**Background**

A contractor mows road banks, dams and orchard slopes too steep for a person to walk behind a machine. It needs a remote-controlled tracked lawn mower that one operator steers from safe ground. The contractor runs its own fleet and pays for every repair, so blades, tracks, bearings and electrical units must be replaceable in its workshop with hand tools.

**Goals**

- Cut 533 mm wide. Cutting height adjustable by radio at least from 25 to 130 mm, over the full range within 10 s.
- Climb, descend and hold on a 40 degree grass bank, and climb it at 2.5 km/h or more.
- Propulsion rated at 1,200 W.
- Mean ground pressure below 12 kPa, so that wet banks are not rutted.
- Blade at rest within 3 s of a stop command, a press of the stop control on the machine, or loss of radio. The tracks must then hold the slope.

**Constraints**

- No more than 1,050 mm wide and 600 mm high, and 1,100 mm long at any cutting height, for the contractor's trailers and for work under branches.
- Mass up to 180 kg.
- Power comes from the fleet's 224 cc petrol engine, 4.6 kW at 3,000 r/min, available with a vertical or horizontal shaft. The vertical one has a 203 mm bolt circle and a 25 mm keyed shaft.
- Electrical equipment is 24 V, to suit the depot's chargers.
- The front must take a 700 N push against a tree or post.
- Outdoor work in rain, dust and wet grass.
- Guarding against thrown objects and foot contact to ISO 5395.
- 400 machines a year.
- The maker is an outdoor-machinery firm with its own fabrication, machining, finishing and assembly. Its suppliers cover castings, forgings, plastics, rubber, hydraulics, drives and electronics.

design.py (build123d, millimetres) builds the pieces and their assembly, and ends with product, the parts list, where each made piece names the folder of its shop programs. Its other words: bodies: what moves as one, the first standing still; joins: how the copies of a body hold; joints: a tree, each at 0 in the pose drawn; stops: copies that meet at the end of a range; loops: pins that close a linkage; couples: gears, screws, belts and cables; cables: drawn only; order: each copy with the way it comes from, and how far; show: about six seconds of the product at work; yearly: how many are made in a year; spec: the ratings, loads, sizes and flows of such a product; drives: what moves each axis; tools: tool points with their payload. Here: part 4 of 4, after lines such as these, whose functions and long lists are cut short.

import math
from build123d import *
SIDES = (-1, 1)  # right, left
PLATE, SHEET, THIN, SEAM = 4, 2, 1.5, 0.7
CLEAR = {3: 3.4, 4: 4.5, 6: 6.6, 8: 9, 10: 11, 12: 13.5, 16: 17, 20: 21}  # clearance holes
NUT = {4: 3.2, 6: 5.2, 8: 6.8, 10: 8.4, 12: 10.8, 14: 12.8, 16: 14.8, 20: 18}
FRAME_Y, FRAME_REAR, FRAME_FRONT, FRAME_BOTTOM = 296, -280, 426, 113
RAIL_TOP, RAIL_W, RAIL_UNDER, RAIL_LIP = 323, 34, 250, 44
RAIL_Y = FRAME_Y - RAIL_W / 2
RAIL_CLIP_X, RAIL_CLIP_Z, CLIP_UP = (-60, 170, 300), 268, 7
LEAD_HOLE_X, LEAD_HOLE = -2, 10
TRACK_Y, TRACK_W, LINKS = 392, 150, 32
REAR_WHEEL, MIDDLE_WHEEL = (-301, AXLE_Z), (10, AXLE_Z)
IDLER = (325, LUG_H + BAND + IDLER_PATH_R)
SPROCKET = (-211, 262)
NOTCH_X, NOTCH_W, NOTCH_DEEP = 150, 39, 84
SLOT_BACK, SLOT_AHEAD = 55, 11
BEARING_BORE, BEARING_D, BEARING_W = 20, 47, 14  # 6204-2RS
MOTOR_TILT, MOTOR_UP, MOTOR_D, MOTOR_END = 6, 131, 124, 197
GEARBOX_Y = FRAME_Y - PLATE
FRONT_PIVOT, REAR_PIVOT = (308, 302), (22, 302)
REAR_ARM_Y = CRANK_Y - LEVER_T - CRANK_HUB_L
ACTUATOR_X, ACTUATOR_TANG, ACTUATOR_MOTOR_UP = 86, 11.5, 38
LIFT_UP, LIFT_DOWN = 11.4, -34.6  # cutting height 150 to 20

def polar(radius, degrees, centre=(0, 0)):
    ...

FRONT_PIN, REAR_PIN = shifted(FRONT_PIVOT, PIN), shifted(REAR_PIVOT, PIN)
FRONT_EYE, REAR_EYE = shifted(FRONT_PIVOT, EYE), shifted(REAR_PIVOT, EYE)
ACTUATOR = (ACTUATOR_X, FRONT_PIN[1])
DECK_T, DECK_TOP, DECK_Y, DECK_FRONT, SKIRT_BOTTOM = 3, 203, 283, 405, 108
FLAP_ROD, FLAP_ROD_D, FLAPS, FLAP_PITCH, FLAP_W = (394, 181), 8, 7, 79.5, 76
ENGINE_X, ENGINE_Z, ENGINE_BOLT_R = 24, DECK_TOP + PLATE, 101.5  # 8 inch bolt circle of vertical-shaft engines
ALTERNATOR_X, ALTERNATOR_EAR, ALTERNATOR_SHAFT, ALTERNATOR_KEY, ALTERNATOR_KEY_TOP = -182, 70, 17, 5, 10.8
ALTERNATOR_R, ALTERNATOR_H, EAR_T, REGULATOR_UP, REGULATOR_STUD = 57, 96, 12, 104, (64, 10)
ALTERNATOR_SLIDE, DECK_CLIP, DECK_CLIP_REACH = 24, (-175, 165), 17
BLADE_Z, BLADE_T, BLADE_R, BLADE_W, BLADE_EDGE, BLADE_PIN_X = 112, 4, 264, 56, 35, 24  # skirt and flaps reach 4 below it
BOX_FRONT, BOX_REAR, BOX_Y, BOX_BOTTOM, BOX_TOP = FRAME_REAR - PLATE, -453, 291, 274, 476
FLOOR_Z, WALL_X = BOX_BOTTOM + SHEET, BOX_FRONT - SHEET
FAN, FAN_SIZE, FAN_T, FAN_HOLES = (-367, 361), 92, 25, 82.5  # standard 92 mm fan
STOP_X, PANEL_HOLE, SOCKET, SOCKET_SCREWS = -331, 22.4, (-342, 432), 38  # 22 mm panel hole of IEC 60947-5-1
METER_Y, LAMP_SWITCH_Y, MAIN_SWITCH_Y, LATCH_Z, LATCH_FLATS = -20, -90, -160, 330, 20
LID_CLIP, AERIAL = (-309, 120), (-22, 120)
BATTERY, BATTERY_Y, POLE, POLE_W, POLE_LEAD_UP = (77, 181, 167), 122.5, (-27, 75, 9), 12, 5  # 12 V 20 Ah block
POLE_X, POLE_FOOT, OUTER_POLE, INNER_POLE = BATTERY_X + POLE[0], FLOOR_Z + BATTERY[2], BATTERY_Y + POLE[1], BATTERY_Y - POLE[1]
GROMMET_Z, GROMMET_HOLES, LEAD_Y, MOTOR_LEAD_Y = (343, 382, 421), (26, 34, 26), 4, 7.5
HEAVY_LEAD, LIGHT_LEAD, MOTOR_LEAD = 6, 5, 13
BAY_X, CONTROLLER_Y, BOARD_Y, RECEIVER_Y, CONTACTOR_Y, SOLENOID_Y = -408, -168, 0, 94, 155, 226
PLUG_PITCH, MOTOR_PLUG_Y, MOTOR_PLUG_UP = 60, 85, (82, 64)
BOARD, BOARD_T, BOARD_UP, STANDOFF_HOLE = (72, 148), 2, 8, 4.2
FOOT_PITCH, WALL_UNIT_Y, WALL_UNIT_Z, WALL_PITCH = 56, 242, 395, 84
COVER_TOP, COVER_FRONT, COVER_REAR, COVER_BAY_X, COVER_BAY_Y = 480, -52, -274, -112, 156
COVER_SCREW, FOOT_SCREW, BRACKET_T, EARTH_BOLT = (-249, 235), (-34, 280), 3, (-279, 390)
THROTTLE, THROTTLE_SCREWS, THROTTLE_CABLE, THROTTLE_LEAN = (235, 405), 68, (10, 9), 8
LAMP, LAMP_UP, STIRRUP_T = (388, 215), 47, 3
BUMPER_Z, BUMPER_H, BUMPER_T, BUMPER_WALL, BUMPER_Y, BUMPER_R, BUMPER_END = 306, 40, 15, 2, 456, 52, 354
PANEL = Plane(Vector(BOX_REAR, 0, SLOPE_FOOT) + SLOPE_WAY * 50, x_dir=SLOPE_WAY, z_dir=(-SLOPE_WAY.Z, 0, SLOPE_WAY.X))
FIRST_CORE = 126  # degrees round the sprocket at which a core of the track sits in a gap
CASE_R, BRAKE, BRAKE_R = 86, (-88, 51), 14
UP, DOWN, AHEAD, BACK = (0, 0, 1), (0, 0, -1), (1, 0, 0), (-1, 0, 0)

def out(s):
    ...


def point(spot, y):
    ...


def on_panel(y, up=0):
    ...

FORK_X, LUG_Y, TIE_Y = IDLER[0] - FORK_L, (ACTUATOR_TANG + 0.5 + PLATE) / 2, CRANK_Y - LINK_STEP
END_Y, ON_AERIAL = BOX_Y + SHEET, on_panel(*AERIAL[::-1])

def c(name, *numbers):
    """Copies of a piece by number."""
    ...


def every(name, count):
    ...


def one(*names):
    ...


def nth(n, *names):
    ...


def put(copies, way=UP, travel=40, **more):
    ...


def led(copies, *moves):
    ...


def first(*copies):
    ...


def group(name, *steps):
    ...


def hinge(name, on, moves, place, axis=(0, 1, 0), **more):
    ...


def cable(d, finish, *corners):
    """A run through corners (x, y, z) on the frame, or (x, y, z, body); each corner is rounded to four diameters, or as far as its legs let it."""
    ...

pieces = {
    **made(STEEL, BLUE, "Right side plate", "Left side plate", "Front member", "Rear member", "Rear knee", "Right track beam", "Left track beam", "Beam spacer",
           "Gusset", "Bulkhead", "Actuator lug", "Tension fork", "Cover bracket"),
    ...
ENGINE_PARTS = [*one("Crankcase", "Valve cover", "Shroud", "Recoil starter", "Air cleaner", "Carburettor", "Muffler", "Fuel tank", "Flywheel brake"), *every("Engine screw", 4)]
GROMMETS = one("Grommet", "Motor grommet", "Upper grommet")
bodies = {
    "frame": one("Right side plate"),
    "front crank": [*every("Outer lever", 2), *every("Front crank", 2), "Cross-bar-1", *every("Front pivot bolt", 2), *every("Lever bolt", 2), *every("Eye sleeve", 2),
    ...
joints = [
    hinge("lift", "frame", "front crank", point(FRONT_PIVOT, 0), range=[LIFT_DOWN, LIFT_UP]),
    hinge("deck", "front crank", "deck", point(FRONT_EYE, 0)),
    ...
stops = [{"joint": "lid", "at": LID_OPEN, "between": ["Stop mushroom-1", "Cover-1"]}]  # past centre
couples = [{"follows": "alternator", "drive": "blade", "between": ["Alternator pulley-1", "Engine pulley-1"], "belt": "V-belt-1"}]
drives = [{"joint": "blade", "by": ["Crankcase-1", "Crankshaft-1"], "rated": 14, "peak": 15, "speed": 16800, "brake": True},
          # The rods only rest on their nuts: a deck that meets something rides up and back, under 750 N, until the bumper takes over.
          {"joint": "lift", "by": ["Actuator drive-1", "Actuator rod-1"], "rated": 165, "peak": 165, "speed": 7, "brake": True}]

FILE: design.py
IDLER_BACK, NUTS_WOUND = -SLOT_BACK - (CLEAR[20] - BEARING_BORE) / 2, round((FORK_X - NOTCH_X - 2 * NUT[12] - 6) / 1.75 * 360)
loops, frame_steps, gear_steps, lift_steps, crank_steps, hanger_steps, link_steps = [], [], [], [], [], [], []

joins = [  # every weld is a MIG fillet
    *[[p, "Deck top-1", "weld"] for p in (*one("Deck skirt", "Deck tail", "Flap stop", "Engine doubler"), *every("Deck hanger", 4), *every("Alternator nut", 2))],
    *[[p, "Deck top-1", "weld"] for p in every("Flap lug", FLAPS - 1)],
    ["Deck tail-1", "Deck skirt-1", "weld"],
    *[[p, "Box tray-1", "weld"] for p in (*one("Right box end", "Left box end"), "Cable comb-1", *every("Cover bracket", 3), *every("Battery stop", 2))],
    *[[p, "Lid-1", "weld"] for p in every("Lid rim", 2)], *[[p, "Cover-1", "weld"] for p in one("Right louvre panel", "Left louvre panel")],
    *[[p, "Lamp hood-1", "weld"] for p in every("Lamp guard", 2)],
    *[[p, "Cross-bar-1", "weld"] for p in (*every("Outer lever", 2), *every("Front crank", 2))],
    *[[p, "Blade hub-1", "press"] for p in every("Drive pin", 2)], *[[p, "Box tray-1", "press"] for p in every("Standoff", 4)],
    *[[p, "Bumper-1", "press"] for p in every("Bumper plug", 2)],
    *[[p, sheet, "press"] for name, count, sheet in (("Floor nut", 10, "Box tray-1"), ("Wall nut", 2, "Box tray-1"), ("Hinge nut", 4, "Box tray-1"), ("Socket nut", 2, "Left box end-1"),
                                                     ("Throttle nut", 2, "Cover-1"), ("Guard nut", 4, "Deck top-1"), ("Strap nut", 4, "Rear member-1")) for p in every(name, count)],
    ["Cover nut-1", "Cover bracket-3", "press"], ["Cover nut-2", "Cover bracket-1", "press"], *[[p, "Cable comb-1", "tie"] for p in (*every("Cable tie", 2), "Motor cable tie-1")],
    *[[p, "Box tray-1", "glue"] for p in (*every("Battery mat", 2), "Lid seal-1")], *[[*nth(n, "Strap liner", "Battery strap"), "glue"] for n in (1, 2)],
    *[[p, "Lid-1", "glue"] for p in c("Cable clip", 7, 8)], *[[p, f"Battery-{n}", "press"] for n in (1, 2) for p in c("Pole boot", 2 * n - 1, 2 * n)],
    *[[p, "Box tray-1", "snap"] for p in GROMMETS], ["Voltmeter-1", "Lid-1", "snap"], ["Lamp switch-1", "Lid-1", "snap"],
]

for n, (s, hand) in enumerate(zip(SIDES, ("right", "left")), 1):
    plate, beam = f"{hand.title()} side plate-1", f"{hand.title()} track beam-1"
    pair, four = (2 * n - 1, 2 * n), range(4 * n - 3, 4 * n + 1)
    joins += [[plate, p, "weld"] for p in (*one("Front member", "Rear member"), *nth(n, "Rear knee", "Beam spacer"), *c("Gusset", *pair), *c("Actuator lug", *pair))]
    joins += [[f"Rear knee-{n}", "Rear member-1", "weld"], [f"Foot nut-{n}", plate, "press"], *[[p, plate, "glue"] for p in c("Cable clip", *range(3 * n - 2, 3 * n + 1))]]
    joins += [[beam, p, "weld"] for p in (*nth(n, "Beam spacer", "Bulkhead"), *c("Gusset", *pair))]
    joins += [[p, f"Crank hub-{n}", "weld"] for p in nth(n, "Rear lever", "Rear arm")]
    joins += [[plate, p, "press"] for p in c("Pivot bush", *pair, *[k + 4 for k in pair])] + [[f"Lead grommet-{n}", plate, "snap"]]
    frame_steps += [group(f"{hand} beam", first(beam), put(nth(n, "Bulkhead"), DOWN, 100), put(nth(n, "Beam spacer"), out(-s))),
                    put([f"@{hand} beam"], out(s)), put(c("Gusset", *pair), UP, 180), put(c("Actuator lug", *pair)), put(nth(n, "Rear knee"), DOWN, 220)]

    # running gear
    gear_steps += [put(c("Cable clip", *range(3 * n - 2, 3 * n + 1)), out(-s), 45), group(f"{hand} fork", first(f"Tension fork-{n}"), put(nth(n, "Tension bolt"), AHEAD, 160), put(c("Tension nut", pair[0]), BACK, 130),
                         put(nth(n, "Tension lock nut"), BACK, 60), put(c("Tension nut", pair[1]), BACK, 50)), put([f"@{hand} fork"], AHEAD, 260)]
    for k, (kind, spot) in enumerate((("rear wheel", REAR_WHEEL), ("middle wheel", MIDDLE_WHEEL), ("idler", IDLER))):
        name, w, road = f"{hand} {kind}", 3 * n - 2 + k, 2 * n - 1 + k
        treads = nth(n, "Idler disc") if spot == IDLER else c("Wheel rim", 2 * road - 1, 2 * road)
        spacers = c("Idler spacer", *pair) if spot == IDLER else c("Wheel spacer", 2 * road - 1, 2 * road)
        rings = [nth(b, "Bearing outer ring", "Bearing inner ring") for b in (2 * w - 1, 2 * w)]
        centre = f"Idler hub-{n}" if spot == IDLER else f"Wheel hub-{road}"
        bodies[name] = [centre, *treads, rings[0][0], rings[1][0]]
        joins += [[p, centre, "weld"] for p in treads] + [[r[0], centre, "press"] for r in rings]
        carrier, nuts = f"{hand} idler slide" if spot == IDLER else "frame", f"{hand} tension nuts"
        if spot == IDLER:
            # The nuts are wound off the bulkhead and the idler slides back, to take the track off. The slot goes on 11 mm further, for tension and 1 % of stretch;
            bodies[carrier] = [*nth(n, "Tension fork", "Tension bolt"), *c("Tension nut", pair[0]), *nth(w, "Axle bolt", "Axle nut", "Bearing spacer"), *spacers, rings[0][1], rings[1][1]]
            bodies[nuts] = [*c("Tension nut", pair[1]), *nth(n, "Tension lock nut")]
            along = {"at": list(point(IDLER, s * TRACK_Y)), "axis": list(AHEAD)}
            joints += [{"name": carrier, "type": "slide", "on": "frame", "moves": carrier, **along, "range": [IDLER_BACK, 0], "after": {nuts: NUTS_WOUND}, "holds_by": [f"Tension nut-{pair[1]}", f"Bulkhead-{n}"]},
                       {"name": nuts, "type": "screw", "on": carrier, "moves": nuts, **along, "pitch": 1.75, "range": [0, NUTS_WOUND]}]
            stops += [{"joint": carrier, "at": IDLER_BACK, "between": [f"Axle bolt-{w}", beam]}, {"joint": carrier, "at": 0, "between": [f"Idler disc-{n}", f"Track-{n}"]}]
        joints.append(hinge(name, carrier, name, point(spot, s * TRACK_Y)))
        couples.append({"follows": name, "drive": f"{hand} sprocket", "between": [treads[0], f"Sprocket-{n}"], "belt": f"Track-{n}"})
        way = AHEAD if spot == IDLER else DOWN
        gear_steps += [group(name, first(centre), *[put([p], out(k), 70) for p, k in zip(treads, SIDES)],
                             put(rings[0], out(-1), 20), put(nth(w, "Bearing spacer"), out(1), 90), put(rings[1], out(1), 20),
                             *[put([p], out(k), 20) for p, k in zip(spacers, SIDES)]),
                       put([f"@{name}"], way, 130), put(nth(w, "Axle bolt"), out(s), 170), led(nth(w, "Axle nut"), (0, -29 * s, 0), (0, 0, -60))]
    bodies[f"{hand} sprocket"] = [*nth(n, "Output shaft", "Drive key", "Sprocket hub", "Sprocket", "Shaft washer", "Castle nut", "Split pin"), *c("Sprocket bolt", *four)]
    joints.append(hinge(f"{hand} sprocket", "frame", f"{hand} sprocket", point(SPROCKET, s * TRACK_Y)))
    # 1.9 N m x 35 x 0.9 at 30 A, and twice that at the controller's 60 A; 45 degrees of grass ask 58 N m. 3.1 km/h at that load, and 4 on the level
    drives.append({"joint": f"{hand} sprocket", "by": nth(n, "Track motor", "Output shaft"), "rated": 60, "peak": 120, "speed": 514, "brake": True})
    gear_steps += [put(nth(n, "Gearbox", "Track motor", "Output shaft"), out(-s), 145), put(c("Gearbox bolt", *four), out(s), 25),
                   put(nth(n, "Drive key"), point(polar(1, FIRST_CORE), 0), 10),
                   group(f"{hand} sprocket", first(f"Sprocket hub-{n}"), put(nth(n, "Sprocket"), out(-s)), put(c("Sprocket bolt", *four), out(-s), 25)),
                   put([f"@{hand} sprocket"], out(s), 80), put(nth(n, "Shaft washer"), out(s), 30), put(nth(n, "Castle nut"), out(s), 30),
                   put(nth(n, "Split pin"), point(polar(1, FIRST_CORE), 0), 26)]

    # lift
    bodies[f"{hand} rear crank"] = [*nth(n, "Rear lever", "Crank hub", "Rear arm", "Rear pivot bolt", "Pin bolt"),
                                    *nth(n + 2, "Pivot sleeve", "Pivot washer", "Pivot nut", "Pin bush", "Pin washer", "Pin nut")]
    bodies |= {f"{hand} tie bar": nth(n, "Tie bar"), f"{hand} actuator": nth(n, "Actuator drive", "Actuator tube"), f"{hand} rod": nth(n, "Actuator rod")}
    joints += [hinge(f"{hand} rear crank", "frame", f"{hand} rear crank", point(REAR_PIVOT, s * RAIL_Y)),
               hinge(f"{hand} tie bar", "front crank", f"{hand} tie bar", point(FRONT_PIN, s * TIE_Y)),
               hinge(f"{hand} actuator", "frame", f"{hand} actuator", point(ACTUATOR, s * RAIL_Y)),
               {"name": f"{hand} rod", "type": "slide", "on": f"{hand} actuator", "moves": f"{hand} rod", "at": list(point(FRONT_PIN, s * RAIL_Y)), "axis": list(AHEAD)}]
    loops += [{"between": between, "at": list(point(spot, s * y)), "axis": [0, 1, 0]} for between, spot, y in (
        ([f"{hand} tie bar", f"{hand} rear crank"], REAR_PIN, TIE_Y), ([f"{hand} rear crank", "deck"], REAR_EYE, REAR_ARM_Y), ([f"{hand} rod", "front crank"], FRONT_PIN, RAIL_Y))]
    lift_steps += [*[put(c("Pivot bush", p, p + 4), out(k), 15) for p, k in zip(pair, SIDES)], put(c("Pivot sleeve", n, n + 2), out(s), 45),
                   group(f"{hand} actuator", first(*nth(n, "Actuator drive", "Actuator tube", "Actuator rod")), put(nth(n, "Eye sleeve"), out(s), 45)),
                   put([f"@{hand} actuator"], UP, 60), put(nth(n, "Actuator bolt"), out(-s)), put(nth(n, "Actuator nut"), out(s), 20)]
    crank_steps += [put(nth(n, "Pivot washer"), out(s)), put(nth(n, "Front pivot bolt"), out(s), 90), put(nth(n, "Pivot nut"), out(-s)), put(nth(n, "Lever bolt"), out(s), 90)]
    hanger_steps += [group(f"{hand} rear crank", first(f"Crank hub-{n}"), put(nth(n, "Rear lever"), out(s)), put(nth(n, "Rear arm"), out(-s)),
                           put(nth(n + 6, "Pin bush"), out(s), 10), put(nth(n + 4, "Pin bolt"), out(s)), put(nth(n + 6, "Pin washer"), out(-s))),
                     put([f"@{hand} rear crank"], out(s), 100), put(nth(n + 6, "Pin nut"), out(-s), 20)]
    link_steps += [put(nth(n + 2, "Pivot washer"), out(s)), put(nth(n, "Rear pivot bolt"), out(s), 120), led(nth(n + 2, "Pivot nut"), (0, -32 * s, 0), (0, 0, 200)), put(nth(n, "Pin bolt"), out(s)),
                   *[led(c(name, n, n + 2) if name != "Tie bar" else nth(n, name), (0, -34 * s, 0), (-45, 0, 0), (0, 0, 120)) for name in ("Pin washer", "Tie bar", "Pin bush", "Pin nut")],
                   led(nth(n + 4, "Pin washer"), (-30, 0, 30), (0, -30 * s, 0), (0, 0, 200)), put(nth(n + 4, "Pin bush"), out(s), 10),
                   led(nth(n + 2, "Pin bolt"), (0, -34 * s, 0), (0, 0, 250)), put(nth(n + 4, "Pin nut"), out(s), 16)]

panel_way = list(PANEL.z_dir)
order = [
    group("frame", first("Rear member-1"), put(every("Strap nut", 4), DOWN, 10), put(one("Right side plate", "Left side plate"), AHEAD), put(every("Foot nut", 2), DOWN, 220),
          put(one("Front member"), AHEAD, 80), *frame_steps),
    first("@frame"), put(every("Lead grommet", 2), UP, 10), *gear_steps, *lift_steps,
    group("front crank", first("Cross-bar-1"), *[put(nth(n, name), out(s), 60) for name in ("Front crank", "Outer lever") for n, s in enumerate(SIDES, 1)]),
    led(["@front crank"], (0, 0, 95), (135, 0, 0), (0, 0, 150)), *crank_steps,
    group("deck", first("Deck top-1"), put(every("Guard nut", 4), UP, 10), put(every("Alternator nut", 2), DOWN, 10), put(one("Deck skirt"), DOWN),
          put(one("Deck tail", "Flap stop"), DOWN, 100), put(every("Flap lug", FLAPS - 1), DOWN, 100), put(one("Engine doubler")), put(every("Deck hanger", 4)),
          put(every("Front flap", FLAPS), DOWN, 100), put(one("Flap rod"), out(1), 600), *[put(nth(n, "Flap nut"), out(s), 20) for n, s in enumerate(SIDES, 1)],
          put(one("Rear flap"), BACK), put(one("Flap strip"), BACK), put(every("Flap bolt", 4), BACK), put(every("Strip nut", 4), AHEAD, 15),
          put(every("Clip bolt", 2), DOWN), put(every("Deck clip", 2)), put(every("Clip nut", 2)),
          put(one("Alternator", "Regulator", "Alternator rotor"), UP, 60), put(every("Alternator washer", 2)), put(every("Alternator bolt", 2)),
          put([*ENGINE_PARTS, "Crankshaft-1"], UP, 220), put(every("Engine bolt", 3), DOWN), put(one("Crank key", "Alternator key"), AHEAD, 12),
          put(one("Engine pulley", "Alternator pulley"), DOWN, 100), put(one("Pulley screw"), out(1), 15), put(one("Pulley nut"), DOWN),
          {"put": one("V-belt"), "in_place": "wound"},  # laid on with the alternator slid forward
          group("blade hub", first("Blade hub-1"), put(every("Drive pin", 2), DOWN, 20)), put(["@blade hub"], DOWN, 80),
          put(one("Belt guard"), DOWN, 110), put(every("Guard bolt", 4), DOWN), *hanger_steps),
    group("bumper", first("Bumper-1"), put(every("Bumper sleeve", 4), BACK, 20), put(every("Bumper plug", 2), BACK, 20)),
    put(["@bumper"], AHEAD, 100), put(every("Bumper bolt", 4), AHEAD, 50), led(every("Bumper nut", 4), (-20, 0, 0), (0, 0, -300)),
    *[put(nth(n, "Lamp", "Lamp lens")) for n in (1, 2)], put(every("Lamp nut", 2), BACK, 60), put(every("Lamp bolt", 2), DOWN, 300),
    group("hood", first("Lamp hood-1"), put(every("Lamp guard", 2), AHEAD)), put(["@hood"], UP, 90), put(every("Hood bolt", 2), UP, 25), put(every("Hood nut", 2), DOWN, 300),
    put(["@deck"], DOWN, 480), *link_steps,
    {"put": every("Track", 2), "in_place": "wound"},  # endless: lifted over the wheels with the idlers slid back
    group("box", first("Box tray-1"), put([*every("Standoff", 4), *every("Floor nut", 10)], DOWN, 15), put(every("Wall nut", 2), AHEAD, 10), put(every("Hinge nut", 4), BACK, 10),
          put(one("Right box end"), out(-1)), put(one("Left box end"), out(1)), put(every("Socket nut", 2), out(-1), 10), put(every("Cover bracket", 3), AHEAD),
          put(every("Cover nut", 2), DOWN, 40), put(every("Battery stop", 2), UP, 210), put(one("Cable comb"), BACK),
          put(one("Earth bolt"), AHEAD, 20), put(one("Earth nut"), BACK, 20), put(GROMMETS, AHEAD, 10), put(every("Battery mat", 2), BACK, 20),
          put(one("Lid seal"), UP, 15), put(one("Fuse box"), BACK, 20), put(every("Wall screw", 2), BACK, 15),
          *[step for n, s in enumerate(SIDES, 1) for step in (led(nth(n, "Fan"), (0, -10 * s, 0), (0, 0, 170)), put(c("Fan screw", *range(4 * n - 3, 4 * n + 1)), out(s), 40),
                                                               put(c("Fan nut", *range(4 * n - 3, 4 * n + 1)), out(-s), 10))],
          put(one("Charging socket"), out(1)), put(every("Socket screw", 2), out(1), 15)),
    put(["@box"], BACK, 100), led(every("Box bolt", 2), (-60, 0, 0), (0, 0, 200)), put(every("Box nut", 2), AHEAD, 18),
    led(every("Battery", 2), (0, 0, 18), (-10, 0, 0), (0, 0, 200)),
    *[step for n in (1, 2) for step in (group(f"strap {n}", first(f"Battery strap-{n}"), put(nth(n, "Strap liner"), DOWN, 170)), put([f"@strap {n}"], UP, 210))],
    put(every("Strap bolt", 4), UP, 20),
    put(one("Motor controller", "Receiver", "Main contactor", "Starter solenoid", "Relay board"), UP, 210), put([*every("Floor screw", 10), *every("Board screw", 4)], UP, 15),
    {"put": [*every("Cable tie", 2), "Motor cable tie-1"], "in_place": "tied"}, put(every("Pole boot", 4), UP, 20),
    group("lid", first("Lid-1"), *[put(nth(n, "Lid rim"), out(s)) for n, s in enumerate(SIDES, 1)],
          *[put(nth(n, "Hinge box leaf", "Hinge lid leaf"), UP, 50) for n in (1, 2)], put(every("Hinge lid screw", 4), DOWN, 15),
          put(one("Stop switch", "Stop mushroom"), UP, 50), put(c("Panel nut", 1), DOWN, 45),
          put(one("Main switch", "Lamp switch", "Voltmeter", "Aerial"), panel_way), put(c("Panel nut", 2, 4), [-v for v in panel_way], 35),
          put(one("Latch body", "Latch insert"), BACK), put(c("Panel nut", 3), AHEAD, 20), put(one("Latch cam"), AHEAD, 15), put(c("Cable clip", 7, 8), DOWN, 20)),
    put(["@lid"], UP, 220), put(every("Hinge box screw", 4), AHEAD, 12),
    group("cover", first("Cover-1"), put(every("Throttle nut", 2), BACK, 10), put(one("Right louvre panel"), out(-1)), put(one("Left louvre panel"), out(1)),
          put(one("Throttle base", "Throttle lever"), AHEAD), put(every("Throttle screw", 2), AHEAD, 15)),
    put(["@cover"], UP, 170), put([*every("Cover screw", 2), *every("Foot bolt", 2)], UP, 20),
    put(one("Blade"), DOWN, 50), put(one("Blade washer"), DOWN), put(one("Blade bolt"), DOWN),
]

# Rails, all inside the rear box
#   24 V battery: two 12 V 20 Ah blocks in series, through the 80 A fuse, in 10 mm2; each pole has one lead, under a boot. The controller's minus is the star point.
#     The alternator's regulator (28 V, 57 A) charges it through its own 70 A fuse, in 10 mm2, and back by the engine's earth lead; rated work takes 54 A.
#     The mains charger feeds it through the socket and the 10 A fuse.
#   24 V drive, 2 x 30 A (2 x 25 A from the supply at 28 V) and 2 x 60 A peak: main contactor, motor controller; one 13 mm cable to each track motor
#     (three phases of 4 mm2, Hall sensors, brake 0.6 A).
#   24 V starter, 60 A: starter solenoid, starter motor, and back by the engine's earth lead.
#   24 V control, 11.5 A: 15 A fuse, main switch, relay board J1, and back by the earth bolt; it also feeds the two fans (J8),
#     and the voltmeter, which has a lead from the main switch and one of its own back to the earth bolt.
#   24 V safe, 3.6 A: J6 and the stop switch's two contacts in series. It feeds every relay's coil and, through their contacts, the contactor's coil (J7, 0.4 A),
#     the starter solenoid's (J4, 2 A) and the flywheel brake's (J5, 1 A). So the stop switch cuts these itself, whatever a relay does: the tracks' brakes close,
#     and the flywheel brake closes and earths the ignition. Loss of radio does the same through the relays, and a plug that falls out stops what it feeds.
#   24 V work, 7.5 A, behind the master relay, which drops with the contactor: J2 both actuators (6 A, reversing); J10 the lamp switch, in series with J3 the lamps (1.5 A).
#   5 V, 0.1 A: converter on the relay board; J9 to the receiver, which sends pulses to the relay board and to the motor controller. A coaxial lead joins it to the aerial on the lid.
RED, DARK = "red rubber", "black rubber"
POLE_Z, POLE_SIDE = POLE_FOOT + POLE_LEAD_UP, POLE_W / 2
PLUG_Z, STUD_Z, COIL_Z, BOARD_Z = FLOOR_Z + 100, FLOOR_Z + 71, FLOOR_Z + 66, BOX_BOTTOM + BOARD_UP + BOARD_T
MINUS_Y, SIGNAL_Y, PLUS_Y = [CONTROLLER_Y + k * PLUG_PITCH for k in (-1, 0, 1)]
TERMINAL_X, TERMINAL_PITCH, HEADER = 29, 14, (-29, 40)  # on the relay board
TERMINALS = {f"J{n}": TERMINAL_PITCH * (k - 4) for k, n in enumerate((8, 2, 1, 10, 3, 6, 4, 5, 7))}
FUSE_X, (MOTOR_X, MOTOR_Z) = WALL_X - 26, polar(MOTOR_UP, 90 - MOTOR_TILT, SPROCKET)
FUSED, ENGINE_EARTH = (FUSE_X, WALL_UNIT_Y, WALL_UNIT_Z - 22), (-44, -52.6, 240, "deck")
LOW, MIDDLE, HIGH = GROMMET_Z
LANE_X, EARTH_X = BAY_X + TERMINAL_X, WALL_X - 11  # the way behind the batteries; the lugs on the earth bolt


def terminal(name, z, pin=0):
    """Up from a plug of the relay board to the height z; its pin 1 lies to the left."""
    return [(LANE_X, BOARD_Y + TERMINALS[name] + (0, 2.5, -2.5)[pin], height) for height in (BOARD_Z + 10.5, z)]


def under_panel(y, depth, up=0):
    return [(*(on_panel(y, up) * Pos(0, 0, -deep)).position, "lid") for deep in (depth + 18, depth)]


def to_lid(s, a, b):
    """A bow beside the hinge line, which is slack for the lid's whole swing, and on through the lid's clip at the place (a, b) of its bundle."""
    x, z = LID_CLIP[0] + 2 * a, BOX_TOP - THIN - CLIP_UP + 2 * b
    return [(x - 3, 24 * s, z - 3), (x - 34, 68 * s, z - 6), *[(x, s * (LID_CLIP[1] + dy), z, "lid") for dy in (-22, 36 + 4 * a)]]


def to_deck(s, place):
    """Out by the lowest grommet, in a loop that is slack for the deck's whole travel, and through the deck's clip."""
    y, z, lane = s * (DECK_CLIP[1] - DECK_CLIP_REACH + 3.1 * place), LOW - LEAD_Y * place, 4 * place
    return [(-378 - 4 * place, LEAD_Y * s, z), (-254, LEAD_Y * s, z), (-256 + lane, 90 * s, z - 28), (-258 + lane, 216 * s, 296 + lane), (-262 + lane, 204 * s, 226),
            *[(x, y, DECK_TOP + 8.5, "deck") for x in (-228, DECK_CLIP[0] + 44)]]


def regulator(s):
    """Up the alternator's side to a stud of its regulator."""
    return [(ALTERNATOR_X + 34, 74 * s, 252, "deck"), (ALTERNATOR_X + 3, REGULATOR_STUD[0] * s, DECK_TOP + REGULATOR_UP + REGULATOR_STUD[1] - 2, "deck")]


cables = [
    cable(HEAVY_LEAD, RED, (POLE_X, POLE_SIDE - INNER_POLE, POLE_Z), (POLE_X, INNER_POLE - POLE_SIDE, POLE_Z)),
    cable(HEAVY_LEAD, RED, (POLE_X, OUTER_POLE + POLE_SIDE, POLE_Z), (POLE_X, WALL_UNIT_Y, POLE_Z), (FUSE_X, WALL_UNIT_Y, WALL_UNIT_Z + 24)),
    cable(HEAVY_LEAD, RED, FUSED, (BAY_X, WALL_UNIT_Y - 2, WALL_UNIT_Z - 16), (BAY_X, SOLENOID_Y + 14, STUD_Z + 3)),
    cable(HEAVY_LEAD, RED, (BAY_X - 3, SOLENOID_Y + 14, STUD_Z), (BAY_X - 30, SOLENOID_Y + 4, STUD_Z), (BAY_X - 30, CONTACTOR_Y + 24, STUD_Z), (BAY_X - 3, CONTACTOR_Y + 14, STUD_Z)),
    cable(HEAVY_LEAD, RED, (BAY_X, CONTACTOR_Y - 14, STUD_Z + 3), (BAY_X - 26, CONTACTOR_Y - 40, 388), (BAY_X - 26, PLUS_Y + 30, 398), (BAY_X - 3, PLUS_Y, PLUG_Z)),
    cable(HEAVY_LEAD, DARK, (POLE_X, -OUTER_POLE - POLE_SIDE, POLE_Z), (POLE_X, -244, POLE_Z), (BAY_X, -236, 418), (BAY_X, MINUS_Y, PLUG_Z)),
    *[cable(MOTOR_LEAD, DARK, (BAY_X, CONTROLLER_Y + MOTOR_PLUG_Y, FLOOR_Z + up), (BAY_X - 3 - 9 * s, MOTOR_LEAD_Y * s, MIDDLE), (MOTOR_X, MOTOR_LEAD_Y * s, MIDDLE),
            (MOTOR_X, s * (GEARBOX_Y - MOTOR_END - 8), MOTOR_Z)) for up, s in zip(MOTOR_PLUG_UP, SIDES)],
    cable(HEAVY_LEAD, RED, (BAY_X, SOLENOID_Y - 14, STUD_Z + 3), (BAY_X + 16, SOLENOID_Y - 36, 385), (BAY_X + 16, 90, 350), *to_deck(-1, 1),
          (-60, -160, 222, "deck"), (64, -164, 232, "deck"), (64, -124, 262, "deck")),
    cable(HEAVY_LEAD, DARK, (BAY_X + 8, MINUS_Y, PLUG_Z - 3), (LANE_X + 4, MINUS_Y + 8, PLUG_Z - 2), (LANE_X + 4, -150, 347), *to_deck(-1, -1), (-90, -80, 240, "deck"), ENGINE_EARTH),
    cable(HEAVY_LEAD, RED, (BAY_X + 3, CONTACTOR_Y + 14, STUD_Z), (LANE_X + 4, CONTACTOR_Y + 8, STUD_Z), *to_deck(1, -1), (-112, 100, 226, "deck"), *regulator(1)),
    cable(HEAVY_LEAD, DARK, ENGINE_EARTH, (-90, -74, 228, "deck"), *regulator(-1)),
    cable(LIGHT_LEAD, DARK, *terminal("J5", 326), *to_deck(1, 1), (-80, 110, 244, "deck"), (ENGINE_X + BRAKE[0], BRAKE[1] + BRAKE_R, ENGINE_Z + 56, "deck")),
    cable(4, RED, (FUSE_X, WALL_UNIT_Y, WALL_UNIT_Z + 7), (-330, 226, 404), (-326, 220, 454), (-303, 170, 454), (-303, 10, 454), *to_lid(-1, 1, 1),
          (-345, MAIN_SWITCH_Y, 469, "lid"), (-374, MAIN_SWITCH_Y + 12, 444, "lid"), under_panel(MAIN_SWITCH_Y + 10, 28)[1]),
    *[cable(4, DARK, *terminal(name, 318, pin), (x, -22, 318), (x, -22, 405), (x + 34, -20, 432), *to_lid(-1, *place), *ending)
      for name, pin, x, place, ending in (("J1", 1, -352, (-1, -1), [(-345, -176, 464, "lid"), (-380, -182, 446, "lid"), under_panel(MAIN_SWITCH_Y - 10, 28)[1]]),
                                          ("J10", 0, -346, (1, -1), [(-366, -152, 460, "lid"), (-380, LAMP_SWITCH_Y - 8, 426, "lid"), under_panel(LAMP_SWITCH_Y, 17)[1]]))],
    cable(3, DARK, under_panel(MAIN_SWITCH_Y + 5, 34)[1], (-384, MAIN_SWITCH_Y + 24, 404, "lid"), *under_panel(METER_Y, 20)),
    cable(3, DARK, (EARTH_X + 4, EARTH_BOLT[0] + 2, EARTH_BOLT[1] + 2), (-290, -265, 404), (-292, -265, 462), (-294, 4, 461), (-310, 40, 457), *to_lid(1, 0, -1.6)[1:],
          (-340, 160, 462, "lid"), (-366, 146, 465, "lid"), (-366, 56, 465, "lid"), (-388, 36, 402, "lid"), *under_panel(METER_Y + 16, 20)),
    cable(4, DARK, *terminal("J6", 314), (-340, -22, 314), (-340, -22, 404), (-306, -18, 428), *to_lid(-1, -1, 1),
          (-340, -150, 470, "lid"), (STOP_X, -60, 470, "lid"), (STOP_X, -24, 454, "lid"), (STOP_X, -10, 450, "lid")),
    cable(4, DARK, *terminal("J1", 316, 2), (LANE_X - 6, -70, 318), (LANE_X - 4, -244, 322), (-312, -246, 345), (EARTH_X, EARTH_BOLT[0] + 3, EARTH_BOLT[1])),
    cable(4, DARK, (EARTH_X, EARTH_BOLT[0], EARTH_BOLT[1] + 3), (EARTH_X, -256, 414), (-380, -250, 402), (BAY_X + 4, MINUS_Y - 6, PLUG_Z)),
    *[cable(3, DARK, *terminal(name, z), (LANE_X + lane, 78, z), (LANE_X + lane, y - 20, z + 18), (BAY_X + 15.5, y, COIL_Z)) for name, y, z, lane in (("J7", CONTACTOR_Y, 322, -3), ("J4", SOLENOID_Y, 318, 6))],
    *[cable(3, DARK, *terminal("J8", 308, pin), (-371, TERMINALS["J8"] + 22 * s, 308), (-371, s * 235, 308), (FAN[0], s * 250, 316), (FAN[0], s * (BOX_Y - FAN_T), FAN[1] - 45))
      for pin, s in zip((2, 1), SIDES)],
    cable(4, RED, (SOCKET[0] + 5, END_Y - 22, SOCKET[1]), (SOCKET[0] + 5, WALL_UNIT_Y + 12, SOCKET[1] - 4), (SOCKET[0] + 6, WALL_UNIT_Y + 6, 392), (FUSE_X, WALL_UNIT_Y, WALL_UNIT_Z - 7)),
    cable(4, DARK, (SOCKET[0] - 5, END_Y - 22, SOCKET[1]), (SOCKET[0] - 5, 250, 446), (-297, 244, 452), (EARTH_X, EARTH_BOLT[0] - 4, 452), (EARTH_X, EARTH_BOLT[0] - 2, EARTH_BOLT[1] + 2)),
    cable(3, DARK, (BAY_X + HEADER[0], BOARD_Y + HEADER[1], BOARD_Z + 7), (BAY_X + HEADER[0], BOARD_Y + HEADER[1], 322), (BAY_X + 10, RECEIVER_Y - 10, 322), (BAY_X + 10, RECEIVER_Y - 5, FLOOR_Z + 24)),
    cable(3, DARK, (BAY_X + 10, RECEIVER_Y + 5, FLOOR_Z + 24), (BAY_X + 8, RECEIVER_Y + 5, 345), (BAY_X - 33, 40, 378), (BAY_X - 30, SIGNAL_Y + 20, 392), (BAY_X - 5, SIGNAL_Y, PLUG_Z)),
    cable(3, DARK, (BAY_X - 14, RECEIVER_Y, FLOOR_Z + 27), (BAY_X - 14, RECEIVER_Y, 370), (-380, 30, 436), (-340, 22, 436), *to_lid(1, 0, 0),
          (-345, 152, 468, "lid"), (-378, 140, 440, "lid"), (-396, 126, 392, "lid"), *under_panel(AERIAL[1], 14, AERIAL[0])),
    *[cable(LIGHT_LEAD, DARK, *terminal("J2", 400 - 8 * s, pin), (LANE_X - 4 * s, LEAD_Y * s, HIGH + LEAD_Y), (-262, LEAD_Y * s, HIGH + LEAD_Y), (-125, 14 * s, 468), (-118, s * RAIL_Y, 468),
            (-110, s * RAIL_Y, 288), (LEAD_HOLE_X, s * RAIL_Y, 288), (LEAD_HOLE_X, s * RAIL_Y, 345), (40, s * RAIL_Y, 415, f"{hand} actuator"),
            (ACTUATOR_X + 3, s * RAIL_Y, ACTUATOR[1] + ACTUATOR_MOTOR_UP + 8, f"{hand} actuator")) for pin, s, hand in zip((2, 1), SIDES, ("right", "left"))],
    *[cable(LIGHT_LEAD, DARK, *terminal("J3", 325 + 3 * s, pin), (x, 23, 325 + 3 * s), (x, 23, 385), (x + 4, LEAD_Y * s, HIGH - LEAD_Y), (-262, LEAD_Y * s, HIGH - LEAD_Y), (-134, 18 * s, 468), (-126, s * 287, 468),
            *[(x, s * (FRAME_Y - PLATE - CLIP_UP), RAIL_CLIP_Z) for x in (-118, 340)], (340, s * 232, 272), (330, s * 219, 330), (LAMP[0] - 41, s * LAMP[1], RAIL_TOP + 28))
      for pin, s, x in zip((2, 1), SIDES, (-346, -354))],
    # the throttle's Bowden cable hangs in a loop for the deck's travel
    cable(5, DARK, *[(COVER_FRONT + THROTTLE_CABLE[1], y, THROTTLE[1] + THROTTLE_CABLE[0]) for y in (THROTTLE[0] - 56, 156)], (-32, 166, 335), (-20, 168, 250),
          (ENGINE_X + 28, 160, 250, "deck"), (ENGINE_X + 28, 153, ENGINE_Z + 148, "deck")),
]

product = {
    "name": "Tracked radio-controlled slope mower, 224 cc, 21 inch",
    "yearly": 400,
    "pieces": pieces, "bodies": bodies, "joins": joins, "joints": joints, "stops": stops, "loops": loops, "couples": couples, "drives": drives, "cables": cables, "order": order,
    "tools": [{"on": "Blade-1", "at": [ENGINE_X, 0, BLADE_Z], "payload_kg": 0}],
    "show": [{"light": True, "move": {"throttle": 35, "blade": 360}, "seconds": 0.6},
             {"move": {"lift": LIFT_DOWN, "blade": 1440}, "seconds": 1.3, "steady": True},
             {"move": {"blade": 3240, "right sprocket": 540, "left sprocket": 540}, "seconds": 2, "steady": True},
             {"move": {"blade": 4320, "right sprocket": 828, "left sprocket": 252}, "seconds": 1.2, "steady": True},
             {"move": {"lift": LIFT_UP, "blade": 5040}, "seconds": 1.4, "steady": True}],
    "spec": {"size": [900, 930, 520], "grams": 140000, "volts": 24, "watts": 1200,
             "hot": {"Muffler-1": 300},
             "loads": [{"on": "Bumper-1", "newtons": 700, "way": list(BACK), "at": [FRAME_FRONT + BUMPER_T, 0, BUMPER_Z]},
                       *[{"joint": f"{hand} sprocket", "newton_metres": 60} for hand in ("right", "left")], {"joint": "blade", "newton_metres": 14}]},
}
